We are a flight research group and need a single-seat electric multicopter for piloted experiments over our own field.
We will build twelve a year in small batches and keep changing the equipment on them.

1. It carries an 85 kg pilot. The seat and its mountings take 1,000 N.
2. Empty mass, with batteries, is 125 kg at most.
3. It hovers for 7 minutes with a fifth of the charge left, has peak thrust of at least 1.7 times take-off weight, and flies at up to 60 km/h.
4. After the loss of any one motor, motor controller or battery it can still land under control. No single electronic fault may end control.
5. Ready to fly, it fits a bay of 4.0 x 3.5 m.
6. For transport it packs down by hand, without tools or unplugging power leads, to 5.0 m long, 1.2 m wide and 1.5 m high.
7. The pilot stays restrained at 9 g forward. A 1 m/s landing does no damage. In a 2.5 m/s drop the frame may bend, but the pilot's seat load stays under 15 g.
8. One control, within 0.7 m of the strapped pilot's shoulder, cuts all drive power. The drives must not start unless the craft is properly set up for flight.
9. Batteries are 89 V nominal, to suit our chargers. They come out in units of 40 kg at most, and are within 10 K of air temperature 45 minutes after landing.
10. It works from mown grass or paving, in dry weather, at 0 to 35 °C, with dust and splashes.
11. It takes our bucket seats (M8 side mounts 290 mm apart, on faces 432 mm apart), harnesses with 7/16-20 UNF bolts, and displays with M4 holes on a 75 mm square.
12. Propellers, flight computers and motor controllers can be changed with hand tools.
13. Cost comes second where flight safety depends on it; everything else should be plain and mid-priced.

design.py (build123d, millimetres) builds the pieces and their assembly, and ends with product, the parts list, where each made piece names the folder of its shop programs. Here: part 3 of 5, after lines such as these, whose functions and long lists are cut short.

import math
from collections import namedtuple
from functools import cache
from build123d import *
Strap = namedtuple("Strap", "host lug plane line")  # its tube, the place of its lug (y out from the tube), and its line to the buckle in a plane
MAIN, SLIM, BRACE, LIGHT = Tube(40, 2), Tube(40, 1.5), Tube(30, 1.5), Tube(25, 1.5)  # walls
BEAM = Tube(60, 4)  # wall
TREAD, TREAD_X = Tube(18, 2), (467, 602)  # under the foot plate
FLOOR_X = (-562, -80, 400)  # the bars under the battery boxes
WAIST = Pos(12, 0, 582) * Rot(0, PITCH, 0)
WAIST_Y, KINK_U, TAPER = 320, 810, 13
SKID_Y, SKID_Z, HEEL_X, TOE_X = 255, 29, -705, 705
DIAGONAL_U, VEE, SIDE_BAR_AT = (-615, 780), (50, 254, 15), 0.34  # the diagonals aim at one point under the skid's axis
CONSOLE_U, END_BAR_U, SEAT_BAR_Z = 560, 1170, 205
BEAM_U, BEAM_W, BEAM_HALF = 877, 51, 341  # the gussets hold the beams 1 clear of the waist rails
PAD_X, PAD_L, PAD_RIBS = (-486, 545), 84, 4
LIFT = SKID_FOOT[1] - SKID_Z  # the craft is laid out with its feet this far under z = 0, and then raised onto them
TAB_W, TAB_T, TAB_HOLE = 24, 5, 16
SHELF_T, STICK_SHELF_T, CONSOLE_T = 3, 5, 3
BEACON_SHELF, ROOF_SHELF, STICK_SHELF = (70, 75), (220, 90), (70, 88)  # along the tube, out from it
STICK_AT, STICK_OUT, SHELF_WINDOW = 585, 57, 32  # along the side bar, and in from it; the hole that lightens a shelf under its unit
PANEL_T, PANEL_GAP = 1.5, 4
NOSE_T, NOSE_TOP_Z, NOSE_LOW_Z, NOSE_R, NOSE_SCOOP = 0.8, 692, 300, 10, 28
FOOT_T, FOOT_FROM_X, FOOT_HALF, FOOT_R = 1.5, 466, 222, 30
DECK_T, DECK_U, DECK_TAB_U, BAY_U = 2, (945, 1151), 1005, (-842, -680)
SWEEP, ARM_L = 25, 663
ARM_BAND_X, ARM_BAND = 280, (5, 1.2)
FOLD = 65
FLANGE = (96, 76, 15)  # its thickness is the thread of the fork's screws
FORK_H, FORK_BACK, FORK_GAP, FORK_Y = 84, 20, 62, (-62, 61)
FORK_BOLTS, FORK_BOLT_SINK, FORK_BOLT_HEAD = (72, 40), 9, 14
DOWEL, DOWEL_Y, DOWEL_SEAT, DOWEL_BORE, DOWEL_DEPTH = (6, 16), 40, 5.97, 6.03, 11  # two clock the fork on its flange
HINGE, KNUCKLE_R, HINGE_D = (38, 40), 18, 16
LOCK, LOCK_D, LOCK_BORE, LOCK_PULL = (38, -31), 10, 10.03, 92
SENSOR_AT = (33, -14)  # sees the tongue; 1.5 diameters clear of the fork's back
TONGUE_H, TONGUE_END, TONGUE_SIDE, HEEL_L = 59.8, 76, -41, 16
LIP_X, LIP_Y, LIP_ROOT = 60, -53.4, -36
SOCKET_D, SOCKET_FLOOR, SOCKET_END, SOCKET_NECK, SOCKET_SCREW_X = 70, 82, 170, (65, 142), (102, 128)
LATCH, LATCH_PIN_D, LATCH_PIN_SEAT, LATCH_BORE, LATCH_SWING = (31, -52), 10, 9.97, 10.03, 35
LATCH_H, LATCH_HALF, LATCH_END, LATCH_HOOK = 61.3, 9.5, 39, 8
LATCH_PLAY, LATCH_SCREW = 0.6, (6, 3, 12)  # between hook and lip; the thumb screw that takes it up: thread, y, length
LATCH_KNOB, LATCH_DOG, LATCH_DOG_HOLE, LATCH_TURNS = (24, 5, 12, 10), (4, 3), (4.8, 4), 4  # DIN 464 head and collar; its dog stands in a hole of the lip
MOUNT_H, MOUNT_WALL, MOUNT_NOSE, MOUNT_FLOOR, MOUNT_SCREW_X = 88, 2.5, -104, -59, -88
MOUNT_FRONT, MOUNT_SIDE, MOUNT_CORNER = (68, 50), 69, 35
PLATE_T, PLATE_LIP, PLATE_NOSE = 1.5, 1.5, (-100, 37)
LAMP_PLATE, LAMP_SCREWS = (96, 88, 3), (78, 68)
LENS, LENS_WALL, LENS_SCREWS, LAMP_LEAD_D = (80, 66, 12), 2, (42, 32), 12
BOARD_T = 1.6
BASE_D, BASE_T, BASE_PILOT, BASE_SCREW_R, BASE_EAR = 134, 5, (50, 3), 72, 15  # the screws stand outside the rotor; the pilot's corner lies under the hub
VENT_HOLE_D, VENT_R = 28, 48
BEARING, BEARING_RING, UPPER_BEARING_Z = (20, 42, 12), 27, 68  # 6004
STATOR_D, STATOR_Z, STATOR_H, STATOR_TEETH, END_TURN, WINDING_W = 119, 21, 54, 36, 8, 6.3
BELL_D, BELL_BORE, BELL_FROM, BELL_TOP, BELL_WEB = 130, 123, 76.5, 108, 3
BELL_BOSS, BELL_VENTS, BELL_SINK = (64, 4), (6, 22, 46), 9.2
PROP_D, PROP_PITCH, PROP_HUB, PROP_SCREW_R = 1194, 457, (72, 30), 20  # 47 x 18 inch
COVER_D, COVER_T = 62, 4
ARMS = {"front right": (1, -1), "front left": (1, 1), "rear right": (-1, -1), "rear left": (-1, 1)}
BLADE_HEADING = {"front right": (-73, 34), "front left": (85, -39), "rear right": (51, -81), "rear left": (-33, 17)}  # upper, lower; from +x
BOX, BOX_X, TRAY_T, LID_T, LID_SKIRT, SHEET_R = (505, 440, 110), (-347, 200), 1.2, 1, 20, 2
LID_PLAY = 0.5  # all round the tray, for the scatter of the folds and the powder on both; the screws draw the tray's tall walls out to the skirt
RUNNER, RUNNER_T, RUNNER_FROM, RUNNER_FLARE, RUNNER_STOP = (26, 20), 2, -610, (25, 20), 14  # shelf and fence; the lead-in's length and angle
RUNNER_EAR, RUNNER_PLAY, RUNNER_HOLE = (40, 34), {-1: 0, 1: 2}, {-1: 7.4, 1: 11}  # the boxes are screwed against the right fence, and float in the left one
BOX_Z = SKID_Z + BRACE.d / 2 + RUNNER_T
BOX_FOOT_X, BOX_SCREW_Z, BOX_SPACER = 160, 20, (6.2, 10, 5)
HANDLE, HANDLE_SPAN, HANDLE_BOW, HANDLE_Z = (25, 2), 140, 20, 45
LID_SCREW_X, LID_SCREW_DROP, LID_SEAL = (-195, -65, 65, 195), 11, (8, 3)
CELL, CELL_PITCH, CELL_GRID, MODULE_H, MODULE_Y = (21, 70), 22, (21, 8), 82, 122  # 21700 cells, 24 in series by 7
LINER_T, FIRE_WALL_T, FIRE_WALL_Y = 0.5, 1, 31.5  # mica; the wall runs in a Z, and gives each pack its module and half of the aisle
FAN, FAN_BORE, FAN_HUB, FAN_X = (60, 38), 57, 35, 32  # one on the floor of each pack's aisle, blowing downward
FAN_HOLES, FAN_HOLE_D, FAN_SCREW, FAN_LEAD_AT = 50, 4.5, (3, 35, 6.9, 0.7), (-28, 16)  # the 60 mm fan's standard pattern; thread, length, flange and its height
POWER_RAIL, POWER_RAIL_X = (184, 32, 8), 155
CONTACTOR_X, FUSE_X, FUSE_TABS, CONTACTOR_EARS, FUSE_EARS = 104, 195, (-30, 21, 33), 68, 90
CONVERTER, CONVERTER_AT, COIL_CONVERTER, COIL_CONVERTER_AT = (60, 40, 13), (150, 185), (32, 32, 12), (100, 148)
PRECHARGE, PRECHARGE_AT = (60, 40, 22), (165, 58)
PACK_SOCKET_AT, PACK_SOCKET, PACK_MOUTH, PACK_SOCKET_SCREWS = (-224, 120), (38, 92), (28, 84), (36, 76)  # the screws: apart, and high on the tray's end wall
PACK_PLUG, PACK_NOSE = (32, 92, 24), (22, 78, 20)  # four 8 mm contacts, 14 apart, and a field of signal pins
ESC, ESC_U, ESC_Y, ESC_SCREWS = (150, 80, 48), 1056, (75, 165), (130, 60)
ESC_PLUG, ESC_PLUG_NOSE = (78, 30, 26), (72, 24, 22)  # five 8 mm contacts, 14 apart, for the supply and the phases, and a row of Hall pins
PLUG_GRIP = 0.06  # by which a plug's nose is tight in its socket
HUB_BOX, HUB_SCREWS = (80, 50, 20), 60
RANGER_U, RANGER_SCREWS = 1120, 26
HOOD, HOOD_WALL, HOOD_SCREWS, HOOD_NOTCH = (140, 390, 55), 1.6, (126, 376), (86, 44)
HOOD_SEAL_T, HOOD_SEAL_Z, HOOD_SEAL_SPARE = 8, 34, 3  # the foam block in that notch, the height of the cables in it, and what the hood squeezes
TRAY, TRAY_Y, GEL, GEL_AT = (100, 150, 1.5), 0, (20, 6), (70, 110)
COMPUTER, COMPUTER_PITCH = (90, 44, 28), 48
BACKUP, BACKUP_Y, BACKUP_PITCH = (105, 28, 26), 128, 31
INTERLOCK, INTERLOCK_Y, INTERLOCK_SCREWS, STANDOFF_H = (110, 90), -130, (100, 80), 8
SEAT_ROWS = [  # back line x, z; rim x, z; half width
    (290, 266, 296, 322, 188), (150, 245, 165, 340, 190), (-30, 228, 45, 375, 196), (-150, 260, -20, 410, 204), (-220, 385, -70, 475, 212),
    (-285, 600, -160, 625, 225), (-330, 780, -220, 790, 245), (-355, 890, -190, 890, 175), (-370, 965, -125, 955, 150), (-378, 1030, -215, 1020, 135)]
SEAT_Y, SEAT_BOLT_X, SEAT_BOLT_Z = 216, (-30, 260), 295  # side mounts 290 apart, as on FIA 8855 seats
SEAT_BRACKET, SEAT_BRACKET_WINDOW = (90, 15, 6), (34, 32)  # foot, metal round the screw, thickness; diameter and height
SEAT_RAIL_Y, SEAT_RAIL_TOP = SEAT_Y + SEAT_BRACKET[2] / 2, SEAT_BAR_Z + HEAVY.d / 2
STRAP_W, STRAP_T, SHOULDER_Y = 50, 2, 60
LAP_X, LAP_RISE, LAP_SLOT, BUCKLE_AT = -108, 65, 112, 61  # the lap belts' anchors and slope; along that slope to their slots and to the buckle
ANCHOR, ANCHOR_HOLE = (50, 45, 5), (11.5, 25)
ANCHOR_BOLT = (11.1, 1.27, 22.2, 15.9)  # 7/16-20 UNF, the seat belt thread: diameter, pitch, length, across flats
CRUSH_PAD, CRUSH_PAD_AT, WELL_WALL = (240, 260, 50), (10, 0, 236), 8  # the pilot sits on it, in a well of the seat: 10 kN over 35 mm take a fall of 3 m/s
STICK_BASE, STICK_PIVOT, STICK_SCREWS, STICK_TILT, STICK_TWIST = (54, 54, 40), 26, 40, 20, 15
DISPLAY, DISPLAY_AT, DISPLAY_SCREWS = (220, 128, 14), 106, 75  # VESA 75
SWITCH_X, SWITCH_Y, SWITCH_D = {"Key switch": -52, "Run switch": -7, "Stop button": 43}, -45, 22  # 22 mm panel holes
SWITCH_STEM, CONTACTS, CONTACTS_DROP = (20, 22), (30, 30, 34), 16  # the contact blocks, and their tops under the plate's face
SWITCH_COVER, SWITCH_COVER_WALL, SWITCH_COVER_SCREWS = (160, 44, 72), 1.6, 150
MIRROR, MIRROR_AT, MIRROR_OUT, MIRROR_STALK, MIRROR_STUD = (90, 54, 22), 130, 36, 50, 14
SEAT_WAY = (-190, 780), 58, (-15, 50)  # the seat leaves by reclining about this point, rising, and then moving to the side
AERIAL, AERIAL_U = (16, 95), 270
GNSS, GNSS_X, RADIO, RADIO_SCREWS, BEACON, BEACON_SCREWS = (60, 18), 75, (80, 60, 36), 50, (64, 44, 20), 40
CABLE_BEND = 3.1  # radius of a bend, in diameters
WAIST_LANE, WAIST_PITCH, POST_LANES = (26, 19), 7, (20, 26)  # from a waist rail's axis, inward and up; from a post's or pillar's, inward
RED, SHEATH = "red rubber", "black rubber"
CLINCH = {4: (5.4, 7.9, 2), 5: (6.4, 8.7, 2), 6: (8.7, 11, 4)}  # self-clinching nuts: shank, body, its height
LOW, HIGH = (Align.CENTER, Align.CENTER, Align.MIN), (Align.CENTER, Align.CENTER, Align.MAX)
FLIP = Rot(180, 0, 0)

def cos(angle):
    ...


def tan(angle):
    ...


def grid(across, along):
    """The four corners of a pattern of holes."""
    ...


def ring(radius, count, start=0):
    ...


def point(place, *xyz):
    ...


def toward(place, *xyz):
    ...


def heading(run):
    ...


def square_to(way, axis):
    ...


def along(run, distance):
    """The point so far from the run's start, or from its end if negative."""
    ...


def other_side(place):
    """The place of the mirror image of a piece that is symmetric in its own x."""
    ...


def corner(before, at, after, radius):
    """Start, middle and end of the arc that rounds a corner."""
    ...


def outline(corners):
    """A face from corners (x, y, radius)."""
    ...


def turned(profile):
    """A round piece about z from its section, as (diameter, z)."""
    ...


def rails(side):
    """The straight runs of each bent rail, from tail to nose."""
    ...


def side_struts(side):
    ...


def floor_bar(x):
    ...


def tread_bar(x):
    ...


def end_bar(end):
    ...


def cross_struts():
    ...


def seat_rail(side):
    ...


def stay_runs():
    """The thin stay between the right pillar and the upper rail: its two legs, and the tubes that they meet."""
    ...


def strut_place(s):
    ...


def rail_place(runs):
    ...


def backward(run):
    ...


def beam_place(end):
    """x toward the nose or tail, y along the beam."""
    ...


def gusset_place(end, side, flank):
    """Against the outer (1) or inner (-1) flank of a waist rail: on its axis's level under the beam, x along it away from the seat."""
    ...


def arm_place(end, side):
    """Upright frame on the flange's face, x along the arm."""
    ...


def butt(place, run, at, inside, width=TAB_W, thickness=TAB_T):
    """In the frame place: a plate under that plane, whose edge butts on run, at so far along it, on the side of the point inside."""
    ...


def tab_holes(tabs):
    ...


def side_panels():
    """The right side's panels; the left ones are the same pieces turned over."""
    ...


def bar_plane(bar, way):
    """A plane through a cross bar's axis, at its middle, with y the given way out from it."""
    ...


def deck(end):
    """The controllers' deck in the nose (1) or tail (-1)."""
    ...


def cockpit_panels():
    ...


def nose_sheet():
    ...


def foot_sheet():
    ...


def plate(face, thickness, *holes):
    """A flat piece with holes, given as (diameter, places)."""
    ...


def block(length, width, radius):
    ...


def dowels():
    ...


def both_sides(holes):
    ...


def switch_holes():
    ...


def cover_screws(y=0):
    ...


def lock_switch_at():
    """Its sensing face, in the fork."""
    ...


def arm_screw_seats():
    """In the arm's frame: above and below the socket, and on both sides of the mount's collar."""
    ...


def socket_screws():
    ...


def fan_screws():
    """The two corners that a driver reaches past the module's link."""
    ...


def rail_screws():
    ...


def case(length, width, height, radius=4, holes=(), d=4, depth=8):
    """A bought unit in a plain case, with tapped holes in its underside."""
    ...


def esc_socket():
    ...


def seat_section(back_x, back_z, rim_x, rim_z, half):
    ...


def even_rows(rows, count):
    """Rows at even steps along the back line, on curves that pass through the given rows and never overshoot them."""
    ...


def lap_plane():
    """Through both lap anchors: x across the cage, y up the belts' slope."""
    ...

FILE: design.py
def straps():
    """The shoulder belts pass over the harness bar to lugs behind it, out of the seat's way. The lap belts rise beside the hips from the seat rails, and come in through the seat's side walls."""
    buckle = lambda *ahead: [(p.X, p.Z) for p in (point(lap_plane().location, 0, BUCKLE_AT, z) for z in ahead)]
    pad = buckle(STRAP_W / 2)[0][1]
    shoulder = [(-350, 835), (-295, 830), (-240, 600), (-170, 390), *buckle(-STRAP_W + 5, 0)]
    crotch = [(230, SEAT_BAR_Z + 22), (180, pad + 8), (140, pad), *buckle(STRAP_W / 2, 0)]
    bar, found = cross_struts()["harness bar"].run, []
    root, top = bar.a.X - math.sqrt(ANCHOR[2] * (bar.size.d - ANCHOR[2])), bar.a.Z + bar.size.d / 2
    for y in (-SHOULDER_Y, SHOULDER_Y):
        lug = Plane((root, y, top), x_dir=(0, -1, 0), z_dir=(0, 0, -1)).location
        found.append(Strap("harness bar", lug, Plane.XZ.offset(-y), [(root - ANCHOR[1], top + STRAP_T / 2), (bar.a.X + STRAP_W, top + STRAP_T / 2), *shoulder]))
    bar = cross_struts()["front seat bar"].run
    lug = Plane((bar.a.X - bar.size.d / 2, 0, bar.a.Z - ANCHOR[2] / 2), x_dir=(0, 1, 0), z_dir=(0, 0, 1)).location
    ends = [point(lug, 0, reach, -STRAP_T / 2) for reach in (8, ANCHOR[1] + 6)]
    found.append(Strap("front seat bar", lug, Plane.XZ, [*((p.X, p.Z) for p in ends), *crotch]))
    face = SEAT_RAIL_Y - ANCHOR[2] / 2
    y = face - STRAP_T / 2
    lap = [(y, -14), (y, LAP_SLOT - 10), (y - 10, LAP_SLOT), (y - 45, LAP_SLOT), (y - 65, BUCKLE_AT + 16), (y - 100, BUCKLE_AT), (0, BUCKLE_AT)]
    for side in (-1, 1):
        lug = Plane((LAP_X, side * face, SEAT_RAIL_TOP), x_dir=(-side, 0, 0), z_dir=(0, side, 0)).location
        found.append(Strap(("seat rail", side), lug, lap_plane(), [(side * y, s) for y, s in lap]))
    return found


def band(line, thickness):
    points = [Vector(x, z) for x, z in line]
    normals = [Vector(0, 0, 1).cross((b - a).normalized()) for a, b in zip(points, points[1:])]
    mitres = [(m + n) / (1 + m.dot(n)) for m, n in zip([normals[0], *normals], [*normals, normals[-1]])]
    sides = [[p + m * (k * thickness / 2) for p, m in zip(points, mitres)] for k in (1, -1)]
    return outline([(p.X, p.Y, 0) for p in [*sides[0], *sides[1][::-1]]])

def make_seat():
    with BuildPart() as seat:
        add(Solid.make_loft([seat_section(*row) for row in even_rows(SEAT_ROWS, 24)]))
        with Locations(Pos(CRUSH_PAD_AT) * Pos(0, 0, -WELL_WALL)):
            Box(CRUSH_PAD[0] + 2 * WELL_WALL, CRUSH_PAD[1] + 2 * WELL_WALL, CRUSH_PAD[2] - WELL_WALL, align=LOW)
        with Locations(CRUSH_PAD_AT):
            Box(CRUSH_PAD[0] + 1, CRUSH_PAD[1] + 1, 2 * CRUSH_PAD[2], align=LOW, mode=Mode.SUBTRACT)
        for side in (-1, 1):
            with Locations(*[Plane((x, side * SEAT_Y, SEAT_BOLT_Z), z_dir=(0, side, 0)) for x in SEAT_BOLT_X]):
                Cylinder(18, 36, align=HIGH)
                Cylinder(4, 16, align=HIGH, mode=Mode.SUBTRACT)
        for strap in straps():
            with BuildSketch(strap.plane):
                add(band(strap.line[1:4], 22))
            extrude(amount=STRAP_W / 2 + 6, both=True, mode=Mode.SUBTRACT)
    return seat.part


def make_harness():
    with BuildPart() as harness:
        with Locations(lap_plane().location * Pos(0, BUCKLE_AT, 0) * Rot(-90, 0, 0)):
            Box(2 * SHOULDER_Y + STRAP_W + 4, STRAP_W - 4, 2 * STRAP_T)
            Cylinder(STRAP_W / 2 + 1, 18, align=LOW)
        for strap in straps():
            with BuildSketch(strap.plane):
                add(band(strap.line, STRAP_T))
            extrude(amount=STRAP_W / 2, both=True)
            with Locations(strap.lug * Pos(0, ANCHOR_HOLE[1], 0)):
                Cylinder(ANCHOR_HOLE[0] / 2, 4 * STRAP_T, mode=Mode.SUBTRACT)
    return harness.part


def make_crush_pad():
    with BuildPart() as pad:
        Box(*CRUSH_PAD, align=LOW)
        fillet(pad.edges().group_by(Axis.Z)[-1], 6)
    return pad.part


def make_stick_base():
    """Its conical gate stops the stick."""
    neck, top = 5 / cos(STICK_TILT), STICK_BASE[2] - STICK_PIVOT
    with BuildPart() as base:
        add(case(*STICK_BASE, holes=grid(STICK_SCREWS, STICK_SCREWS)))
        with Locations((0, 0, STICK_PIVOT)):
            Sphere(12.05, mode=Mode.SUBTRACT)
            Cone(neck, neck + top * tan(STICK_TILT), top, align=LOW, mode=Mode.SUBTRACT)
    return base.part


def make_stick_grip():
    with BuildPart() as grip:
        Sphere(12)
        add(turned([(0, 0), (10, 0), (10, 32), (38, 34), (38, 38), (27, 44), (32, 75), (28, 105), (34, 116), (26, 126), (0, 128)]))
    return grip.part


def make_climb_base():
    """The ends of its slot stop the lever."""
    neck, top = 5 / cos(STICK_TILT), STICK_BASE[2] - STICK_PIVOT
    with BuildPart() as base:
        add(case(*STICK_BASE, holes=grid(STICK_SCREWS, STICK_SCREWS)))
        with BuildSketch(Plane.XZ):
            with Locations((0, STICK_PIVOT)):
                Circle(12.05)
                Polygon((-neck, 0), (neck, 0), (neck + top * tan(STICK_TILT), top), (-neck - top * tan(STICK_TILT), top), align=None)
        extrude(amount=8.05, both=True, mode=Mode.SUBTRACT)
    return base.part


def make_climb_lever():
    with BuildPart() as lever:
        Cylinder(12, 16, rotation=(90, 0, 0))
        Box(10, 10, 95, align=LOW)
        with Locations((0, 0, 100)):
            Cylinder(15, 70, rotation=(90, 0, 0))
        fillet(lever.edges().filter_by(GeomType.CIRCLE).filter_by(lambda e: abs(e.center().Y) > 30), 6)
    return lever.part


def make_display():
    return case(*DISPLAY, 8, grid(DISPLAY_SCREWS, DISPLAY_SCREWS))


def panel_switch(head, long=SWITCH_STEM[1]):
    """A 22 mm panel switch with the given head, as (diameter, z)."""
    return turned([(0, -long), (SWITCH_STEM[0], -long), (SWITCH_STEM[0], -14), (SWITCH_D, -14), (SWITCH_D, 0), *head])


def make_key_switch():
    with BuildPart() as switch:
        add(panel_switch([(29, 0), (29, 4), (24, 8), (0, 8)]))
        Box(3, 20, 30, align=LOW)
    return switch.part


def make_stop_button():
    """A mushroom head, sunk in a guard collar by more than a forearm can press in."""
    return panel_switch([(52, 0), (52, 36), (48, 36), (48, 4), (22, 4), (22, 16), (38, 16), (38, 23), (26, 28), (0, 28)])


def make_run_switch():
    return panel_switch([(29, 0), (29, 6), (23, 6), (23, 4), (0, 4)], CONTACTS[2])


def make_contact_block():
    """Goes onto a switch's stem behind its nut; z runs away from the plate. Its bayonet is left out"""
    with BuildPart() as contacts:
        add(case(*CONTACTS))
        Cylinder((SWITCH_STEM[0] - PLUG_GRIP) / 2, SWITCH_STEM[1] - CONTACTS_DROP, align=LOW, mode=Mode.SUBTRACT)
    return contacts.part


def make_switch_cover():
    """Closes the backs of the switches; z runs away from the plate, and the leads leave under the stop button."""
    (length, width, height), wall = SWITCH_COVER, SWITCH_COVER_WALL
    with BuildPart() as cover:
        with BuildSketch():
            RectangleRounded(length, width, 8)
        extrude(amount=height)
        chamfer(cover.edges().group_by(Axis.Z)[-1], 1)
        with BuildSketch():
            RectangleRounded(length - 2 * wall, width - 2 * wall, 8 - wall)
            with Locations(*cover_screws()):
                Circle(4.5, mode=Mode.SUBTRACT)
        extrude(amount=height - wall, mode=Mode.SUBTRACT)
        with Locations(*cover_screws()):
            Cylinder(1.2, 12, align=LOW, mode=Mode.SUBTRACT)
        with Locations((SWITCH_X["Stop button"], 0, height)):
            Hole(VENT_HOLE_D / 2, wall)
    return cover.part


def make_switch_nut():
    return nut(SWITCH_D, 27, 5)


def make_mirror():
    """A stalk on an M5 stud, which drops through its lug; the nut then holds its aim. The head looks along -y."""
    with BuildPart() as mirror_:
        add(turned([(0, -MIRROR_STUD), (5, -MIRROR_STUD), (5, 0), (14, 0), (14, 8), (9, 12), (9, MIRROR_STALK), (0, MIRROR_STALK)]))
        with BuildSketch(Plane.XZ.offset(MIRROR[2] / 2)):
            with Locations((0, MIRROR_STALK + MIRROR[1] / 2 - 4)):
                RectangleRounded(*MIRROR[:2], 16)
        extrude(amount=-MIRROR[2], taper=20)
    return mirror_.part


def make_mirror_glass():
    return plate(block(MIRROR[0] - 5, MIRROR[1] - 5, 14), 2)


# ---------------------------------------------------------------- standard parts
def cap_screw(d, length):
    """ISO 4762."""
    head, key = {8: (13, 6)}[d]
    return keyed(turned([(0, d), (head - 1, d), (head, d - 0.6), (head, 0), (d, 0), (d, 0.6 - length), (d - 1.2, -length), (0, -length)]), d, key, 0.55 * d)


def button_screw(d, length):
    """ISO 7380."""
    head, high, key = {3: (5.7, 1.65, 2), 4: (7.6, 2.2, 2.5), 5: (9.5, 2.75, 3), 6: (10.5, 3.3, 4), 8: (14, 4.4, 5)}[d]
    tip = min(0.12 * d, 0.6)
    return keyed(turned([(0, high), (0.42 * head, high), (0.9 * head, 0.4 * high), (head, 0.15 * high), (head, 0), (d, 0), (d, tip - length), (d - 2 * tip, -length), (0, -length)]), high, key, 0.6 * high)


def sunk_screw(d, length):
    """ISO 10642."""
    head = 2.24 * d
    return keyed(turned([(0, 0), (head, 0), (d, (d - head) / 2), (d, 0.4 - length), (d - 0.8, -length), (0, -length)]), 0, 0.625 * d, 0.4 * d)


def keyed(blank, top, key, depth):
    with BuildPart() as screw:
        add(blank)
        with BuildSketch(Plane.XY.offset(top)):
            RegularPolygon(key / 2, 6, major_radius=False)
        extrude(amount=-depth, mode=Mode.SUBTRACT)
    return screw.part


def tapping_screw(d, length):
    head, high = 1.9 * d, 0.83 * d
    return turned([(0, high), (0.65 * head, high), (head, 0.55 * high), (head, 0), (d, 0), (d, 0.8 * d - length), (0.2 * d, -length), (0, -length)])


def nut(d, flats, height, collar=0):
    with BuildPart() as piece:
        with BuildSketch():
            RegularPolygon(flats / 2, 6, major_radius=False)
        extrude(amount=height)
        if collar:
            Cylinder(0.46 * flats, height + collar, align=LOW)
        Hole(d / 2)
    return piece.part


def make_anchor_bolt():
    d, _, length, flats = ANCHOR_BOLT
    with BuildPart() as bolt:
        with BuildSketch():
            RegularPolygon(flats / 2, 6, major_radius=False)
        extrude(amount=7)
        add(turned([(0, 0), (d, 0), (d, 1 - length), (d - 2, -length), (0, -length)]))
    return bolt.part


def clinch_nut(d):
    shank, body, high = CLINCH[d]
    return turned([(d, -0.9), (shank, -0.9), (shank, 0), (body, 0), (body, high), (d, high)])


def dowel(d, length):
    """ISO 2338."""
    end = min(0.1 * d, 0.8)
    return turned([(0, 0), (d - 2 * end, 0), (d, end), (d, length - end), (d - 2 * end, length), (0, length)])


# ---------------------------------------------------------------- where each copy stands, what holds it and when it goes in
PLACES, BODIES, JOINS, ORDER = {}, {"frame": []}, [], []
JOINTS, STOPS, DRIVES, CABLES = [], [], [], []
HAND = {-1: "right", 1: "left"}


def xyz(v):
    return [round(c, 4) for c in v]


def put(name, place, body="frame", **joins):
    """Places one more copy of a piece, joined to the copies given by kind of join, and gives the copy's name."""
    PLACES.setdefault(name, []).append(place)
    copy = f"{name}-{len(PLACES[name])}"
    BODIES.setdefault(body, []).append(copy)
    JOINS.extend([copy, other, kind] for kind, others in joins.items() for other in ([others] if isinstance(others, str) else others))
    return copy


def step(steps, copies, way=None, travel=60, **more):
    steps.append({"put": [copies] if isinstance(copies, str) else list(copies), **({"from": xyz(Vector(way).normalized()), "travel": travel} if way else {}), **more})


def fit(steps, name, places, body="frame", travel=30, way=(0, 0, 1), then=(), **joins):
    """Puts copies in, one at each place, from the given way in their own frame; then: the further moves out of the cage."""
    places = [places] if isinstance(places, Location) else list(places)
    copies = [put(name, place, body, **joins) for place in places]
    if then:
        step(steps, copies, path=[xyz(toward(places[0], *way) * travel), *map(list, then)])
    else:
        step(steps, copies, toward(places[0], *way), travel)
    return copies[0] if len(copies) == 1 else copies


def out(side=-1):
    """A move out through the side of the cage."""
    return 0, side * 2 * BEAM_HALF, 0


def group(steps, name):
    """Starts a subassembly that is built aside, and gives its list of steps."""
    steps.append({"group": name, "steps": []})
    return steps[-1]["steps"]


def spots(place, holes, z=0, turn=Location()):
    return [place * Pos(x, y, z) * turn for x, y in holes]


def off_hosts(run, host):
    return square_to(heading(run), heading(host))


def weld_cage():
    """Both side frames are welded flat, then joined by the cross tubes. Gives the tubes' copies by name."""
    tubes = {}
    for side in (-1, 1):
        steps, hand, line, struts = group(ORDER, f"{HAND[side]} side frame"), HAND[side], rails(side), side_struts(side)
        tubes["waist", side] = put("Waist rail", rail_place(line["waist"]))
        step(steps, tubes["waist", side])

        def add_strut(name, way, *hosts):
            tubes[name, side] = put(f"{name.capitalize()} {hand}", strut_place(struts[name]), weld=[tubes[h, side] for h in hosts])
            step(steps, tubes[name, side], way or off_hosts(struts[name].run, struts[name].hosts[0]))

        def add_rail(name, *hosts):
            tubes[name, side] = put(f"{name.capitalize()} rail {hand}", rail_place(line[name]), weld=[tubes[h, side] for h in hosts])
            step(steps, tubes[name, side], off_hosts(line[name][0], line["waist"][0]) + off_hosts(backward(line[name][-1]), line["waist"][-1]), 80)

        add_strut("post", None, "waist")
        add_strut("pillar", None, "waist")
        add_rail("upper", "waist", "post", "pillar")
        add_strut("rear diagonal", None, "waist")
        add_strut("side bar", None, "rear diagonal")
        add_strut("front diagonal", off_hosts(struts["side bar"].run, struts["front diagonal"].run), "waist", "side bar")
        add_rail("lower", "waist", "rear diagonal", "front diagonal")
    step(ORDER, "@right side frame")
    bars, pair = [], lambda name: [tubes[name, -1], tubes[name, 1]]
    for name, host in (("hoop bar", "upper"), ("knee bar", "upper"), ("harness bar", "post"), ("console bar", "waist"), ("rear seat bar", "rear diagonal"), ("front seat bar", "front diagonal")):
        bars.append(tubes.setdefault(name, put(name.capitalize(), strut_place(cross_struts()[name]), weld=pair(host))))
    for end in (1, -1):
        bars.append(tubes.setdefault(f"end bar {end}", put("End bar", WAIST * Rot(0, 0, 90 - 90 * end) * WAIST.inverse() * strut_place(end_bar(1)), weld=pair("waist"))))
    for x in FLOOR_X:
        bars.append(tubes.setdefault(x, put("Floor bar", strut_place(floor_bar(x)), weld=pair("lower"))))
    bars += [put("Tread bar", strut_place(tread_bar(x)), weld=pair("lower")) for x in TREAD_X]
    step(ORDER, bars, (0, 1, 0))
    for side in (-1, 1):
        tubes["seat rail", side] = put("Seat rail", strut_place(seat_rail(side)), weld=[tubes["rear seat bar"], tubes["front seat bar"]])
        step(ORDER, tubes["seat rail", side], (0, 1, 0), WAIST_Y - side * SEAT_RAIL_Y)
    legs, hosts = stay_runs()
    step(ORDER, put("Pillar stay", rail_place(legs), weld=[tubes["pillar", -1], tubes["upper", -1]]), off_hosts(legs[0], hosts[0]) + off_hosts(backward(legs[1]), hosts[1]))
    for end in ("tail", "nose"):
        upper, brace, lower = (cross_struts()[name] for name in (f"upper {end} stay", f"{end} brace", f"lower {end} stay"))
        tubes[f"{end} brace"] = put(f"{end.capitalize()} brace", strut_place(brace), weld=pair("lower"))
        tubes[f"lower {end} stay"] = put(f"Lower {end} stay", strut_place(lower), weld=[tubes["lower", 1], tubes[f"{end} brace"]])
        for copy in (put(f"Upper {end} stay", strut_place(upper), weld=[tubes["lower", -1], tubes[f"{end} brace"]]), tubes[f"{end} brace"], tubes[f"lower {end} stay"]):
            step(ORDER, copy, (0, 1, 0))
    step(ORDER, "@left side frame", (0, 1, 0), 120)
    for end in (1, -1):
        name = "front beam" if end > 0 else "rear beam"
        steps, tubes["beam", end] = group(ORDER, name), put("Arm beam", beam_place(end))
        step(steps, tubes["beam", end])
        for side in (-1, 1):
            for flank in (-1, 1):
                step(steps, put("Gusset", gusset_place(end, side, flank), weld=[tubes["beam", end], tubes["waist", side]]), (0, side, 0), 110)
            tubes["flange", end, side] = fit(steps, "Beam flange", arm_place(end, side) * Plane.YZ.offset(-FLANGE[2]).location, weld=tubes["beam", end])
        step(ORDER, f"@{name}", path=[xyz(toward(WAIST, 0, 0, 1) * 25), [0, -2 * BEAM_HALF - 100, 0]])
    return tubes


def weld_fittings(tubes):
    """Tabs, lugs, brackets and shelves. Gives the places of the shelves."""
    def tabs(places_and_hosts, travel=10):
        for place, host in places_and_hosts:
            fit(ORDER, "Tab", place * Pos(0, 0, -TAB_T), travel=travel, way=(0, 1, 0), weld=tubes[host])

    flats = [(p.place, p.tabs) for p in side_panels().values()] + [flat for sheet in (nose_sheet(), foot_sheet()) for flat in zip(sheet[0], sheet[3])]
    for place, own in flats:
        tabs((place * tab, host if host in tubes else (host, -1)) for tab, host in own)
        tabs((other_side(place * tab), "lower nose stay" if host in tubes else (host, 1)) for tab, host in own)
    for end in (1, -1):
        tabs(((deck(end).place * tab, host) for tab, host in deck(end).tabs), 100)
    for p in cockpit_panels().values():
        tabs((p.place * tab, host) for tab, host in p.tabs)
    waist, roof, struts = rails(-1)["waist"][1], rails(-1)["upper"], side_struts(-1)
    pillar, bar = struts["pillar"].run, struts["side bar"].run
    level = Plane(bar.a, x_dir=heading(bar), z_dir=square_to(Vector(0, 0, 1), heading(bar))).location * Pos(0, 0, STICK_SHELF_T / 2)
    seats = {"aerial": WAIST * butt(WAIST, waist, KINK_U + AERIAL_U, Vector(0, -2 * WAIST_Y, 0)), "stick": level * butt(level, bar, STICK_AT, Vector(), STICK_SHELF[0], STICK_SHELF_T),
             "mirror": Plane(along(pillar, MIRROR_AT), x_dir=square_to(Vector(0, 1, 0), heading(pillar)), z_dir=heading(pillar)).location}
    for side, mirrored in ((-1, lambda place: place), (1, other_side)):
        tabs([(mirrored(seats["aerial"]), ("waist", side))])
        fit(ORDER, "Mirror lug", mirrored(seats["mirror"]), way=(0, 1, 0), weld=tubes["pillar", side])
        for x in SEAT_BOLT_X:
            foot = Plane((x, side * SEAT_Y, SEAT_RAIL_TOP), x_dir=(-side, 0, 0), z_dir=(0, side, 0)).location
            fit(ORDER, "Seat bracket", foot, travel=460, way=(0, 1, 0), then=[out(side)], weld=tubes["seat rail", side])
        fit(ORDER, "Stick shelf", mirrored(seats["stick"]) * Pos(0, 0, -STICK_SHELF_T), travel=10, way=(0, 1, 0), then=[(0, 0, 60), out(side)], weld=tubes["side bar", side])
        fit(ORDER, f"Runner {HAND[side]}", Pos(0, side * (BOX[1] / 2 + RUNNER_PLAY[side]), BOX_Z - RUNNER_T), way=(0, -side, 1), travel=50, then=[(-1800, 0, 0)], weld=[tubes[x] for x in FLOOR_X])
    for strap in straps():
        fit(ORDER, "Anchor lug", strap.lug, travel=10, way=(0, 1, 0), weld=tubes[strap.host])
    for name, host, way in (("Beacon shelf", "hoop bar", -heading(roof[1])), ("Roof shelf", "knee bar", heading(roof[1]) + heading(roof[2]))):
        place = bar_plane(cross_struts()[host], (way.X, 0, way.Z)) * Pos(0, BRACE.d / 2, 0)
        place = place if toward(place, 0, 0, 1).Z > 0 else place * Rot(0, 180, 0)
        seats[name] = place * Pos(0, 0, -SHELF_T / 2)
        fit(ORDER, name, seats[name], way=(0, 1, 0), weld=tubes[host])
    return seats


def screw_panel(name, p, thickness, side=-1, then=()):
    """Lays a flat panel on its tabs and screws it down."""
    screws = spots(p.place, tab_holes(p.tabs), thickness)
    if side < 0:
        copy = fit(ORDER, name, p.place, then=then)
    else:
        copy = fit(ORDER, name, other_side(p.place) * Pos(0, 0, thickness) * Rot(0, 180, 0), way=(0, 0, -1))
    fit(ORDER, "Panel screw", screws if side < 0 else map(other_side, screws), travel=12)
    return copy


def screw_sheet(name, sheet, thickness, way, travel):
    places, _, _, tabs = sheet
    step(ORDER, put(name, places[0]), way, travel)
    for place, own in zip(places, tabs):
        if own:
            fit(ORDER, "Panel screw", spots(place, both_sides(tab_holes(own)), thickness), travel=12)


def fit_skids_and_decks(tubes):
    for side in (-1, 1):
        for x in PAD_X:
            fit(ORDER, "Skid pad", Plane((x, side * SKID_Y, SKID_Z), x_dir=(0, 1, 0), z_dir=(1, 0, 0)).location, way=(0, 1, 0), glue=tubes["lower", side])
        # The one under the diagonals takes the pilot's weight straight to the ground: the cage then bears a landing at 1.5 m/s
        for x in (*PAD_X, VEE[0]):
            fit(ORDER, "Skid foot", Plane((x - PAD_L / 2, side * SKID_Y, SKID_Z), x_dir=(0, -1, 0), z_dir=(1, 0, 0)).location, way=(0, 1, 0), glue=tubes["lower", side])
        for run in (backward(rails(side)["waist"][0]), rails(side)["waist"][2]):
            fit(ORDER, "Tube plug", Plane(run.b, z_dir=heading(run)).location, press=tubes["waist", side])
    screw_sheet("Foot plate", foot_sheet(), FOOT_T, (-0.3, 0, 1), 40)
    for end in (1, -1):
        place, seats = deck(end).place, [(ESC_U, side * y) for side in (-1, 1) for y in ESC_Y]
        name = "front controllers" if end > 0 else "rear controllers"
        steps = group(ORDER, name)
        step(steps, put("Controller deck", place))
        controllers = fit(steps, "Motor controller", spots(place, seats, DECK_T))
        fit(steps, "Bus hub", place * Pos(ESC_U, 0, DECK_T))
        holes = [(u + a, y + b) for u, y in seats for a, b in grid(*ESC_SCREWS)] + [(ESC_U + k * HUB_SCREWS / 2, 0) for k in (-1, 1)]
        fit(steps, "Screw M4x8", spots(place, holes, 0, FLIP), travel=12)
        for side in (-1, 1):
            fit(ORDER, "Grommet", spots(beam_place(end), [(0, side * y) for y in ESC_Y]), way=(1, 0, 0), glue=tubes["beam", end])
        step(ORDER, f"@{name}", path=[xyz(toward(WAIST, 0, 0, 1) * 28), list(out())])
        fit(ORDER, "Panel screw", spots(place, tab_holes(deck(end).tabs), DECK_T), travel=12)
        for seat, controller in zip(spots(place, seats, DECK_T), controllers):
            fit(ORDER, "Controller plug", seat * esc_socket(), travel=ESC_PLUG_NOSE[2] + 2, then=[xyz(toward(WAIST, 0, 0, 1) * 80), out()], press=controller)
    fit(ORDER, "Height sensor", deck(-1).place * Pos(RANGER_U, 0, 0) * FLIP)
    fit(ORDER, "Screw M3x8", spots(deck(-1).place, [(RANGER_U, k * RANGER_SCREWS / 2) for k in (-1, 1)], DECK_T), travel=12)


def box_place(end):
    """Both boxes have their sockets toward the tail, so that the front one's plugs lie under the seat."""
    return Pos(BOX_X[end > 0], 0, BOX_Z)


def plug_seat(end, side):
    return box_place(end) * Pos(PACK_SOCKET_AT[0], side * PACK_SOCKET_AT[1], BOX[2] + SHEET_R + 3)


def fit_battery_box(end):
    """Two isolated packs with a fire wall between them, each with its fan, management board, two converters, contactor, precharge unit and two fuses."""
    name, box = "front battery box" if end > 0 else "rear battery box", box_place(end)
    floor, lid = box * Pos(0, 0, TRAY_T), box * Pos(0, 0, BOX[2] + SHEET_R + LID_T)
    wall = lambda turn, out: box * Rot(0, 0, turn) * Plane.YZ.offset(BOX[turn % 180 > 0] / 2 + out).location
    feet = lambda turn, out, flip=Location(): spots(wall(turn, out), [(k * BOX_FOOT_X, BOX_SCREW_Z) for k in (-1, 1)], 0, flip)
    rim = lambda turn, out, flip=Location(): spots(wall(turn, out), [(x, BOX[2] + LID_T - LID_SCREW_DROP) for x in LID_SCREW_X], 0, flip)
    grips = lambda turn, out, flip=Location(): spots(wall(turn, out), [(k * HANDLE_SPAN / 2, HANDLE_Z) for k in (-1, 1)], 0, flip)
    steps, cover = group(ORDER, f"{name} lid"), put("Battery lid", lid * FLIP)
    step(steps, cover)
    liner, _ = (fit(steps, lining, lid * Pos(0, 0, -LID_T) * FLIP, glue=cover) for lining in ("Lid liner", "Lid seal"))
    fit(steps, "Wall seal", lid * Pos(0, 0, -LID_T - LINER_T - LID_SEAL[1]), way=(0, 0, -1), glue=liner)
    steps, tray = group(ORDER, name), put("Battery tray", box)
    step(steps, tray)
    for turn in (90, 270):
        fit(steps, "Clinch nut M6", feet(turn, -TRAY_T, FLIP), press=tray)
        fit(steps, "Clinch nut M4", rim(turn, -TRAY_T, FLIP), press=tray)
    for turn in (0, 180):
        fit(steps, "Clinch nut M5", grips(turn, -TRAY_T, FLIP), press=tray)
        fit(steps, "Box handle", wall(turn, 0) * Pos(0, HANDLE_Z, 0))
        fit(steps, "Panel screw", grips(turn, HANDLE[1]), travel=12)
    halves, sockets = {side: floor * Rot(0, 0, 90 + 90 * side) for side in (-1, 1)}, {}
    fit(steps, "Standoff", [place for half in halves.values() for place in spots(half * Pos(FAN_X, 0, 0), fan_screws(), -TRAY_T)], way=(0, 0, -1), press=tray)
    for half in halves.values():
        rail, fan = half * Pos(POWER_RAIL_X, 0, 0), half * Pos(FAN_X, 0, 0)
        fit(steps, "Power rail", rail, travel=120, glue=tray)
        for unit, x in (("Contactor", CONTACTOR_X), ("Fuse", FUSE_X)):
            fit(steps, unit, half * Pos(x, 0, POWER_RAIL[2]), travel=120)
        fit(steps, "Screw M4x10", spots(rail, rail_screws(), POWER_RAIL[2] + 4), travel=14)
        fit(steps, "Pack fan", fan, travel=120)  # the two standoffs stand in its holes and locate it
        fit(steps, "Fan screw", spots(fan, fan_screws(), FAN[1]), travel=FAN_SCREW[1] + 2)
    walls = []
    for side, half in halves.items():
        place = half * Rot(0, 0, 180) * Pos(0, MODULE_Y, 0)
        fit(steps, "Inlet screen", place, travel=120, glue=tray)
        module = fit(steps, "Cell module", place, travel=120, glue=tray)  # an unbroken bead of polyurethane under its rim, so that all the air passes the cells
        walls.append(fit(steps, "Fire wall", halves[-side] * Plane.XZ.offset(-FIRE_WALL_Y - FIRE_WALL_T / 2).location, travel=120, way=(0, 1, 0), glue=[tray, module]))
        fit(steps, "Management board", place * Pos(0, 50, MODULE_H), glue=module)
        fit(steps, "Converter", floor * Pos(CONVERTER_AT[0], side * CONVERTER_AT[1], MODULE_H), glue=module)
        for unit, (x, y) in (("Coil converter", COIL_CONVERTER_AT), ("Precharge unit", PRECHARGE_AT)):
            fit(steps, unit, half * Pos(x, -y, MODULE_H), glue=module)
        sockets[side] = fit(steps, "Pack socket", box * Pos(PACK_SOCKET_AT[0], side * PACK_SOCKET_AT[1], 0), travel=60)
    fit(steps, "Cross wall", floor * Plane.YZ.offset(-FIRE_WALL_T / 2).location, travel=120, way=(0, 1, 0), glue=[tray, *walls])
    fit(steps, "Screw M4x8", spots(wall(180, 0), [(y, PACK_SOCKET_SCREWS[1]) for y in socket_screws()]), travel=12)
    step(steps, f"@{name} lid", (0, 0, 1), 30)
    for turn in (90, 270):
        fit(steps, "Screw M4x6", rim(turn, LID_PLAY + LID_T), travel=12)
    step(ORDER, f"@{name}", (-1, 0, 0), round(BOX_X[end > 0] + 1300))
    right, left = 270, 90
    fit(ORDER, "Screw M6x8", feet(right, RUNNER_T), travel=14)
    fit(ORDER, "Box spacer", feet(left, 0), travel=14)
    fit(ORDER, "Screw M6x12", feet(left, BOX_SPACER[2]), travel=14)
    for side, socket in sockets.items():
        clear_of_seat = [(-70, 0, 0), (0, 0, -70), (-200, 0, 0)] if end > 0 else []
        fit(ORDER, "Pack plug", plug_seat(end, side), travel=PACK_NOSE[2] + 2, then=[*clear_of_seat, out(side)], press=socket)


def bay_place():
    return WAIST * Pos(sum(BAY_U) / 2, 0, DECK_T)


def fit_avionics():
    bay, p, steps = bay_place(), cockpit_panels()["Avionics deck"], group(ORDER, "avionics")
    shelf = put("Avionics deck", p.place)
    step(steps, shelf)
    board = bay * Pos(0, INTERLOCK_Y, STANDOFF_H - DECK_T)
    fit(steps, "Standoff", spots(board, grid(*INTERLOCK_SCREWS), -STANDOFF_H), way=(0, 0, -1), press=shelf)
    fit(steps, "Interlock board", board)
    fit(steps, "Screw M3x8", spots(board, grid(*INTERLOCK_SCREWS), BOARD_T), travel=12)
    pads = fit(steps, "Gel pad", spots(bay, grid(*GEL_AT)), glue=shelf)
    tray = fit(steps, "Computer tray", bay * Pos(0, TRAY_Y, GEL[1]), glue=pads)
    fit(steps, "Flight computer", spots(bay, [(0, TRAY_Y + k * COMPUTER_PITCH) for k in (-1, 0, 1)], GEL[1] + TRAY[2]), glue=tray)  # foam tape
    fit(steps, "Backup battery", spots(bay, [(0, BACKUP_Y + k * BACKUP_PITCH) for k in (-1, 0, 1)]))
    fit(steps, "Hood seal", bay * Plane.XZ.offset((HOOD[1] - HOOD_WALL - HOOD_SEAL_T) / 2).location, way=(0, 1, 0), glue=shelf)
    fit(steps, "Avionics hood", bay * Rot(0, 0, 90))
    fit(steps, "Hood screw", spots(bay, grid(*HOOD_SCREWS), -DECK_T, FLIP), travel=12)
    step(ORDER, "@avionics", path=[xyz(toward(WAIST, 0, 0, 1) * 25), xyz(toward(WAIST, 1, 0, 0) * 40), list(out())])
    fit(ORDER, "Panel screw", spots(p.place, tab_holes(p.tabs), DECK_T), travel=12)


def off_anchor(strap):
    """The moves from a harness anchor out of the cage."""
    return [(200 if strap.host == "front seat bar" else -150, 0, 0), out(math.copysign(1, strap.lug.position.Y))]


def cover_place():
    return cockpit_panels()["Switch plate"].place * Pos(0, SWITCH_Y, 0) * FLIP


def fit_switches():
    """Wired and closed on the bench. The stop button is 600 from the seat's back at the shoulders."""
    p, steps, cover = cockpit_panels()["Switch plate"], group(ORDER, "switch cover"), put("Switch cover", cover_place())
    step(steps, cover)
    fit(steps, "Lead bush", cover_place() * Pos(SWITCH_X["Stop button"], 0, SWITCH_COVER[2] - SWITCH_COVER_WALL) * FLIP, travel=SWITCH_COVER[2] + 10, glue=cover)
    steps = group(ORDER, "switches")
    step(steps, put("Switch plate", p.place))
    switches = {name: fit(steps, name, p.place * Pos(x, SWITCH_Y, CONSOLE_T), travel=40) for name, x in SWITCH_X.items()}
    fit(steps, "Switch nut", spots(p.place, switch_holes(), 0, FLIP), travel=40)
    for contacts, name in (("Key contacts", "Key switch"), ("Stop contacts", "Stop button")):
        fit(steps, contacts, cover_place() * Pos(SWITCH_X[name], 0, CONTACTS_DROP - CONSOLE_T), press=switches[name])
    step(steps, "@switch cover", toward(cover_place(), 0, 0, 1))
    fit(steps, "Hood screw", spots(p.place, cover_screws(SWITCH_Y), CONSOLE_T), travel=12)
    step(ORDER, "@switches", path=[xyz(toward(p.place, 0, 0, 1) * (SWITCH_COVER[2] + 25)), list(out(1))])
    fit(ORDER, "Panel screw", spots(p.place, tab_holes(p.tabs), CONSOLE_T), travel=12)

def fit_cockpit(seats):
    (x, z), recline, (forward, up) = SEAT_WAY
    step(ORDER, put("Seat", Location()), turn={"at": [x, 0, z], "axis": [0, -1, 0], "angle": recline}, path=[[forward, 0, up], list(out())])
    for side in (-1, 1):
        fit(ORDER, "Seat screw", [Plane((x, side * (SEAT_Y + SEAT_BRACKET[2]), SEAT_BOLT_Z), z_dir=(0, side, 0)).location for x in SEAT_BOLT_X], travel=22)
    fit(ORDER, "Crush pad", Pos(CRUSH_PAD_AT), travel=450, then=[(60, 0, 0), out()], glue="Seat-1")
    step(ORDER, put("Harness", Location()), in_place="threaded")
    for strap in straps():
        fit(ORDER, "Anchor bolt", strap.lug * Pos(0, ANCHOR_HOLE[1], -STRAP_T) * FLIP, travel=34, then=off_anchor(strap))
        fit(ORDER, "Anchor nut", strap.lug * Pos(0, ANCHOR_HOLE[1], ANCHOR[2]), travel=18, then=off_anchor(strap))
    for shelf, base, handle, body in ((seats["stick"], "Stick base", "Stick grip", "stick"), (other_side(seats["stick"]), "Climb base", "Climb lever", "climb lever")):
        place = shelf * Pos(0, STICK_OUT, 0)
        pair = [put(base, place), put(handle, place * Pos(0, 0, STICK_PIVOT), body)]
        step(ORDER, pair, toward(place, 0, 0, 1))
        fit(ORDER, "Screw M4x10", spots(place, grid(STICK_SCREWS, STICK_SCREWS), -STICK_SHELF_T, FLIP), then=[out(math.copysign(1, place.position.Y))])
        joint = {"name": body, "on": "frame", "moves": body, "at": xyz(point(place, 0, 0, STICK_PIVOT)), "holds_by": pair}
        swing = [-STICK_TILT, STICK_TILT]
        if body == "stick":
            JOINTS.append({**joint, "type": "ball", "axis": xyz(toward(place, 0, 0, 1)), "range": {"tilt": swing, "lean": swing, "turn": [-STICK_TWIST, STICK_TWIST]}})
        else:
            JOINTS.append({**joint, "type": "hinge", "axis": xyz(toward(place, 0, 1, 0)), "range": swing})
            STOPS.extend({"joint": body, "at": at, "between": pair} for at in swing)
    display = cockpit_panels()["Display plate"]
    screw_panel("Display plate", display, CONSOLE_T)
    fit(ORDER, "Display", display.place * Pos(0, DISPLAY_AT, CONSOLE_T), then=[out()])
    fit(ORDER, "Screw M4x8", spots(display.place * Pos(0, DISPLAY_AT, 0), grid(DISPLAY_SCREWS, DISPLAY_SCREWS), 0, FLIP), travel=12)
    fit_switches()
    for side, mirrored in ((-1, lambda place: place), (1, other_side)):
        fit(ORDER, "Aerial", mirrored(seats["aerial"] * Pos(0, TAB_HOLE, 0)), travel=10)
        stalk = mirrored(seats["mirror"] * Pos(0, MIRROR_OUT, TAB_T) * Rot(0, 0, 180))
        housing = fit(ORDER, "Mirror", stalk, travel=MIRROR_STUD + 2, then=[(-120, 0, 0), out(side)])
        fit(ORDER, "Mirror glass", stalk * Pos(0, -MIRROR[2] / 2, MIRROR_STALK + MIRROR[1] / 2 - 4) * Rot(90, 0, 0), travel=10, glue=housing)
        fit(ORDER, "Lock nut M5", stalk * Pos(0, 0, -TAB_T) * FLIP, travel=MIRROR_STUD)
    beacon, roof = seats["Beacon shelf"] * Pos(0, BEACON_SHELF[1] - 30, 0), seats["Roof shelf"] * Pos(0, ROOF_SHELF[1] / 2 + 5, 0)
    fit(ORDER, "Beacon", beacon * Pos(0, 0, SHELF_T))
    fit(ORDER, "Screw M4x10", spots(beacon, [(k * BEACON_SCREWS / 2, 0) for k in (-1, 1)], 0, FLIP), travel=12)
    fit(ORDER, "Satellite antenna", spots(roof, [(k * GNSS_X, 0) for k in (-1, 1)], SHELF_T))
    fit(ORDER, "Screw M4x10", spots(roof, [(k * GNSS_X, 0) for k in (-1, 1)], 0, FLIP), travel=70, then=[(-200, 0, 0), out()])
    fit(ORDER, "Radio", roof * FLIP)
    fit(ORDER, "Screw M4x10", spots(roof, [(k * RADIO_SCREWS / 2, 0) for k in (-1, 1)], SHELF_T), travel=12)


def motor_place(arm, lower):
    return arm * Pos(ARM_L, 0, 0) * Rot(180 * lower, 0, 0) * Pos(0, 0, MOUNT_H / 2 + PLATE_T)


def blade_turn(name, lower):
    """By how much a propeller stands turned from the line of its arm, seen from above."""
    way = toward(arm_place(*ARMS[name]), 1, 0, 0)
    return round(BLADE_HEADING[name][lower] - math.degrees(math.atan2(way.Y, way.X)) + 90) % 180 - 90


def rotor_place(name, lower):
    return motor_place(arm_place(*ARMS[name]), lower) * Rot(0, 0, blade_turn(name, lower) * (1 - 2 * lower))


def rotor_name(name, lower):
    return f"{name} {'lower' if lower else 'upper'} rotor"


def spin(name, lower):
    """1 for counter-clockwise, seen from above."""
    return ARMS[name][0] * ARMS[name][1] * (2 * lower - 1)


def bush_place(name, lower):
    return motor_place(arm_place(*ARMS[name]), lower) * Pos(0, -math.prod(ARMS[name]) * VENT_R, BASE_T)


def fit_motor(arm_steps, name, lower):
    """Built on the bench. The shaft is in the upper bearing before the magnets reach the stator, and guides them over it."""
    arm, rotor = f"{name} arm", rotor_name(name, lower)
    fixed, turning = motor_place(arm_place(*ARMS[name]), lower), rotor_place(name, lower)
    steps, up = group(ORDER, f"{rotor} bell"), toward(fixed, 0, 0, 1)
    shaft = put("Motor shaft", turning, rotor)
    step(steps, shaft)
    bell = fit(steps, "Bell", turning, rotor, 60)
    fit(steps, "Bell screw", spots(turning, ring(PROP_SCREW_R, 2), BELL_TOP + BELL_BOSS[1] - (BELL_SINK - 2.24 * 4) / 2), rotor)
    magnets = fit(steps, "Magnet ring", turning, rotor, 110, (0, 0, -1), glue=bell)
    steps, base = group(ORDER, f"{rotor} motor"), put("Motor base", fixed, arm)
    step(steps, base)
    for z in (0, UPPER_BEARING_Z):
        if z:
            fit(steps, "Outer spacer", fixed * Pos(0, 0, BEARING[2]), arm, 90)
            fit(steps, "Inner spacer", turning * Pos(0, 0, BEARING[2]), rotor, 90)
        step(steps, [put("Bearing outer ring", fixed * Pos(0, 0, z), arm, press=base, glue=base), put("Bearing inner ring", turning * Pos(0, 0, z), rotor, press=shaft)], up, 90)
    fit(steps, "Circlip", fixed * Pos(0, 0, UPPER_BEARING_Z + BEARING[2]), arm, snap=base)
    fit(steps, "Lead bush", bush_place(name, lower), arm, 100, glue=base)
    stator = fit(steps, "Stator", fixed * Pos(0, 0, STATOR_Z), arm, 80, glue=base)
    step(steps, f"@{rotor} bell", up, 115)
    fit(steps, "Shaft nut", turning * FLIP, rotor)
    step(arm_steps, f"@{rotor} motor", up)
    fit(arm_steps, "Screw M6x16", spots(fixed, ring(BASE_SCREW_R, 4, 45), BASE_T), arm, 125)
    JOINTS.append({"name": rotor, "type": "hinge", "on": arm, "moves": rotor, "at": xyz(point(fixed, 0, 0, STATOR_Z)), "axis": xyz(up * (1 - 2 * lower))})
    DRIVES.append({"joint": rotor, "by": [stator, magnets], "rated": 25, "peak": 45, "speed": 3760 * 6})  # hovering at 245 kg takes about 23 N m, at 2680 rpm


def fit_propeller(name, lower):
    rotor, seat = rotor_name(name, lower), rotor_place(name, lower) * Pos(0, 0, BELL_TOP + BELL_BOSS[1])
    fit(ORDER, "CCW propeller" if spin(name, lower) > 0 else "CW propeller", seat * Pos(0, 0, PROP_HUB[1] / 2) * Rot(180 * lower, 0, 0), rotor, 30, (0, 0, 1 - 2 * lower))
    fit(ORDER, "Propeller plate", seat * Pos(0, 0, PROP_HUB[1]), rotor)
    fit(ORDER, "Propeller screw", spots(seat, ring(PROP_SCREW_R, 4, 45), PROP_HUB[1] + COVER_T), rotor, 55)


def fold_place(name):
    """The arm's frame with y toward the nose or tail; for two of the arms it is upside down."""
    end, side = ARMS[name]
    return arm_place(end, side) * Rot(90 + 90 * end * side, 0, 0)


def fold_spot(name, at, z, turn=Location()):
    """An upright place at a point of the fold's plan."""
    end, side = ARMS[name]
    return arm_place(end, side) * Pos(at[0], -end * side * at[1], z) * turn


def fit_arm(name, flange):
    body, arm, joint, steps = f"{name} arm", arm_place(*ARMS[name]), fold_place(name), []
    pod, face = arm * Pos(ARM_L, 0, 0), Plane.YZ.location
    fit(ORDER, "Fork dowel", spots(joint * face, dowels(), -DOWEL[1] / 2), press=flange)
    fork = fit(ORDER, "Fork", joint, way=(1, 0, 0))
    fit(ORDER, "Fork screw", spots(joint * face, grid(*FORK_BOLTS), FORK_BACK - FORK_BOLT_SINK), travel=60)
    fit(ORDER, "Cable liner", joint * face * Pos(0, 0, FORK_BACK), travel=70, glue=fork)
    fit(ORDER, "Fold switch", fold_spot(name, SENSOR_AT, -FORK_GAP / 2), way=(0, 0, -1))
    fit(ORDER, "Lock switch", fold_spot(name, lock_switch_at(), lock_switch_at()[2], face))
    socket = put("Arm socket", joint, body)
    step(steps, socket)
    for turn in (Location(), FLIP):
        fit(steps, "Hinge bush", joint * Pos(*HINGE) * turn * Pos(0, 0, TONGUE_H / 2), body, press=socket)
    fit(steps, "Cable liner", joint * face * Pos(0, 0, FORK_BACK) * FLIP, body, glue=socket)
    tube = fit(steps, "Arm tube", arm * Pos(SOCKET_FLOOR, 0, 0), body, 100, (1, 0, 0), glue=socket)
    fit(steps, "Motor mount", pod, body, 70, (1, 0, 0), glue=tube)
    for seat in arm_screw_seats():
        fit(steps, "Arm screw", arm * seat, body)
    step(steps, put("Arm band", arm * Pos(ARM_BAND_X, 0, 0) * Rot(0, 90, 0), body, tie=tube), in_place="tied")
    for way in (1, -1):
        fit(steps, "Motor plate", pod * Pos(0, 0, way * (MOUNT_H + PLATE_T) / 2 - PLATE_T / 2), body, way=(0, 0, way))
    for lower in (0, 1):
        fit_motor(steps, name, lower)
    lamp = pod * face * Pos(0, 0, MOUNT_FRONT[0])
    fit(steps, "Lamp plate", lamp, body)
    fit(steps, "Screw M4x10", spots(lamp, grid(*LAMP_SCREWS), LAMP_PLATE[2]), body)
    for part in ("Lamp board", "Green lens" if ARMS[name][1] < 0 else "Red lens"):
        fit(steps, part, lamp * Pos(0, 0, LAMP_PLATE[2]), body)
    fit(steps, "Lens screw", spots(lamp, grid(*LENS_SCREWS), LAMP_PLATE[2] + LENS[2]), body)
    ORDER.append({"group": body, "steps": steps})
    step(ORDER, f"@{body}", toward(arm, 1, 0, 0), 80)
    fit(ORDER, "Hinge pin", fold_spot(name, HINGE, FORK_H / 2), travel=110)
    fit(ORDER, "Washer M12", fold_spot(name, HINGE, -FORK_H / 2, FLIP))
    fit(ORDER, "Lock nut M12", fold_spot(name, HINGE, -FORK_H / 2 - 2.5, FLIP))
    sink = (FORK_GAP - LATCH_H) / 2
    pivot = fold_spot(name, LATCH, -sink) * arm.inverse() * joint
    latch = put("Latch", pivot, f"{name} latch")
    step(ORDER, latch, toward(joint, 0, -1, 0), 30)
    washer = put("Wave washer", fold_spot(name, LATCH, FORK_GAP / 2 - sink))
    step(ORDER, washer, toward(joint, 0, -1, 0), 30)
    fit(ORDER, "Latch pin", fold_spot(name, LATCH, -40), travel=90, press=fork)
    tip = pivot * face * Pos(LATCH_SCREW[1], 0, LIP_X - LATCH[0])
    screw, turned_out = fit(ORDER, "Latch screw", tip, f"{name} latch screw", 20), {f"{name} latch screw": 360 * LATCH_TURNS}
    pin = fit(ORDER, "Lock pin", fold_spot(name, LOCK, FORK_H / 2), f"{name} lock pin", 100)
    parked = {rotor_name(name, lower): -blade_turn(name, lower) for lower in (0, 1)}
    JOINTS.extend([
        {"name": f"{name} latch", "type": "hinge", "on": "frame", "moves": f"{name} latch", "at": xyz(point(joint, *LATCH, 0)), "axis": xyz(toward(joint, 0, 0, -1)), "range": [0, LATCH_SWING], "holds_by": [washer, latch],
         "after": turned_out},
        {"name": f"{name} latch screw", "type": "screw", "on": f"{name} latch", "moves": f"{name} latch screw", "at": xyz(tip.position), "axis": xyz(toward(tip, 0, 0, 1)), "pitch": 1,
         "range": [0, 360 * (LATCH[0] + LATCH_END - LIP_X + LATCH_DOG[1] + 1)], "comes_out": True, "holds_by": [screw, socket]},
        {"name": f"{name} lock pin", "type": "slide", "on": "frame", "moves": f"{name} lock pin", "at": xyz(point(joint, *LOCK, 0)), "axis": xyz(toward(arm, 0, 0, 1)), "range": [0, LOCK_PULL], "comes_out": True},
        # The same pin holds the arm folded, from the stow holes; its slide is listed only at the holes for the open arm
        {"name": f"{name} fold", "type": "hinge", "on": "frame", "moves": body, "at": xyz(point(joint, *HINGE, 0)), "axis": xyz(toward(joint, 0, 0, 1)), "range": [0, FOLD], "holds_by": [pin, socket],
         "after": {**turned_out, f"{name} latch": LATCH_SWING, f"{name} lock pin": LOCK_PULL, **parked}}])
    STOPS.extend([{"joint": f"{name} fold", "at": at, "between": [socket, fork]} for at in (0, FOLD)])
    STOPS.extend([{"joint": f"{name} latch", "at": 0, "between": [latch, socket]}, {"joint": f"{name} latch", "at": LATCH_SWING, "between": [latch, fork]}, {"joint": f"{name} lock pin", "at": 0, "between": [pin, fork]}])


def raise_onto_feet():
    """Lifts every copy, joint and cable, and the point about which the seat reclines."""
    for places in PLACES.values():
        places[:] = [Pos(0, 0, LIFT) * place for place in places]
    marks = [mark[1] for laid in CABLES for mark in laid["through"]]
    for at in [*marks, *(joint["at"] for joint in JOINTS), *(s["turn"]["at"] for s in ORDER if "turn" in s)]:
        at[2] = round(at[2] + LIFT, 4)


def lay_out():
    tubes = weld_cage()
    seats = weld_fittings(tubes)
    fit_skids_and_decks(tubes)
    fit_avionics()
    fit_cockpit(seats)
    for end in (1, -1):
        fit_battery_box(end)
    for name, p in side_panels().items():
        for side in (-1, 1):
            copy = screw_panel(name, p, PANEL_T, side)
            if name == "Head guard":
                fit(ORDER, "Edge trim", PLACES[name][-1], way=(-0.5, -1, 0), glue=copy)
    screw_sheet("Nose panel", nose_sheet(), NOSE_T, (1, 0, 0), 120)
    for name in ARMS:
        fit_arm(name, tubes[("flange", *ARMS[name])])
    for name in ARMS:
        for lower in (0, 1):
            fit_propeller(name, lower)
    lay_cables(seats)
    tie_cables(tubes)
    raise_onto_feet()


def copies(name, piece):
    return [place * piece for place in PLACES[name]]


# ---------------------------------------------------------------- cables
def cable(d, points, finish=SHEATH, beyond=(), body=None, radii=()):
    """Lays a cable along straight lines with round bends, or through an Axis in its direction; the points in beyond move with that body, and radii widen the first bends."""
    given, through = [*points, *beyond], []
    line = [p.position if isinstance(p, Axis) else p for p in given]
    for k, at in enumerate(line):
        before, after = line[max(k - 1, 0)], line[min(k + 1, len(line) - 1)]
        ways = [(b - a).normalized() for a, b in ((before, at), (at, after)) if a is not b]
        if isinstance(given[k], Axis):
            marks = [(at, given[k].direction)]
        elif ways[0].get_angle(ways[-1]) < 2:
            marks = [(at, ways[0])]
        else:
            start, _, end = corner(before, at, after, radii[k - 1] if k <= len(radii) else CABLE_BEND * d)
            marks = [(start, ways[0]), (end, ways[1])]
        through += [["frame" if k < len(points) else body, xyz(p), xyz(way)] for p, way in marks]
    CABLES.append({"d": d, "finish": finish, "through": through})


def on(place, *points):
    return [point(place, *p) for p in points]


def on_deck(end, side, *points):
    """Points as (toward the nose or tail, toward that side, up from the waist)."""
    return [point(WAIST, end * u, side * y, w) for u, y, w in points]


def hub_face():
    return ESC_U - HUB_BOX[0] / 2


def esc_face():
    return ESC_U - ESC[0] / 2 - ESC_PLUG[2]


def into_hub(end, side, port):
    """Up onto the beam, along it to the middle and down into a port on the hub's lid; port 0 comes from the beam's outer side."""
    u, y, w, lid = BEAM_U - 4 - 7 * port if port else BEAM_U + 38, 22 - 5.5 * port, BEAM_W + BEAM.d / 2 + 5, hub_face() + 14 + 8 * port
    return on_deck(end, side, (u, WAIST_Y - 55 - 5 * port, w), (u, y, w), (lid, y, w), (lid, y, DECK_T + HUB_BOX[2]))


def waist_lane(side, lane, *us):
    """Along the inside of a waist rail, over the cross bars."""
    return on_deck(1, side, *[(u, WAIST_Y - WAIST_LANE[0] - WAIST_PITCH * lane, WAIST_LANE[1]) for u in us])
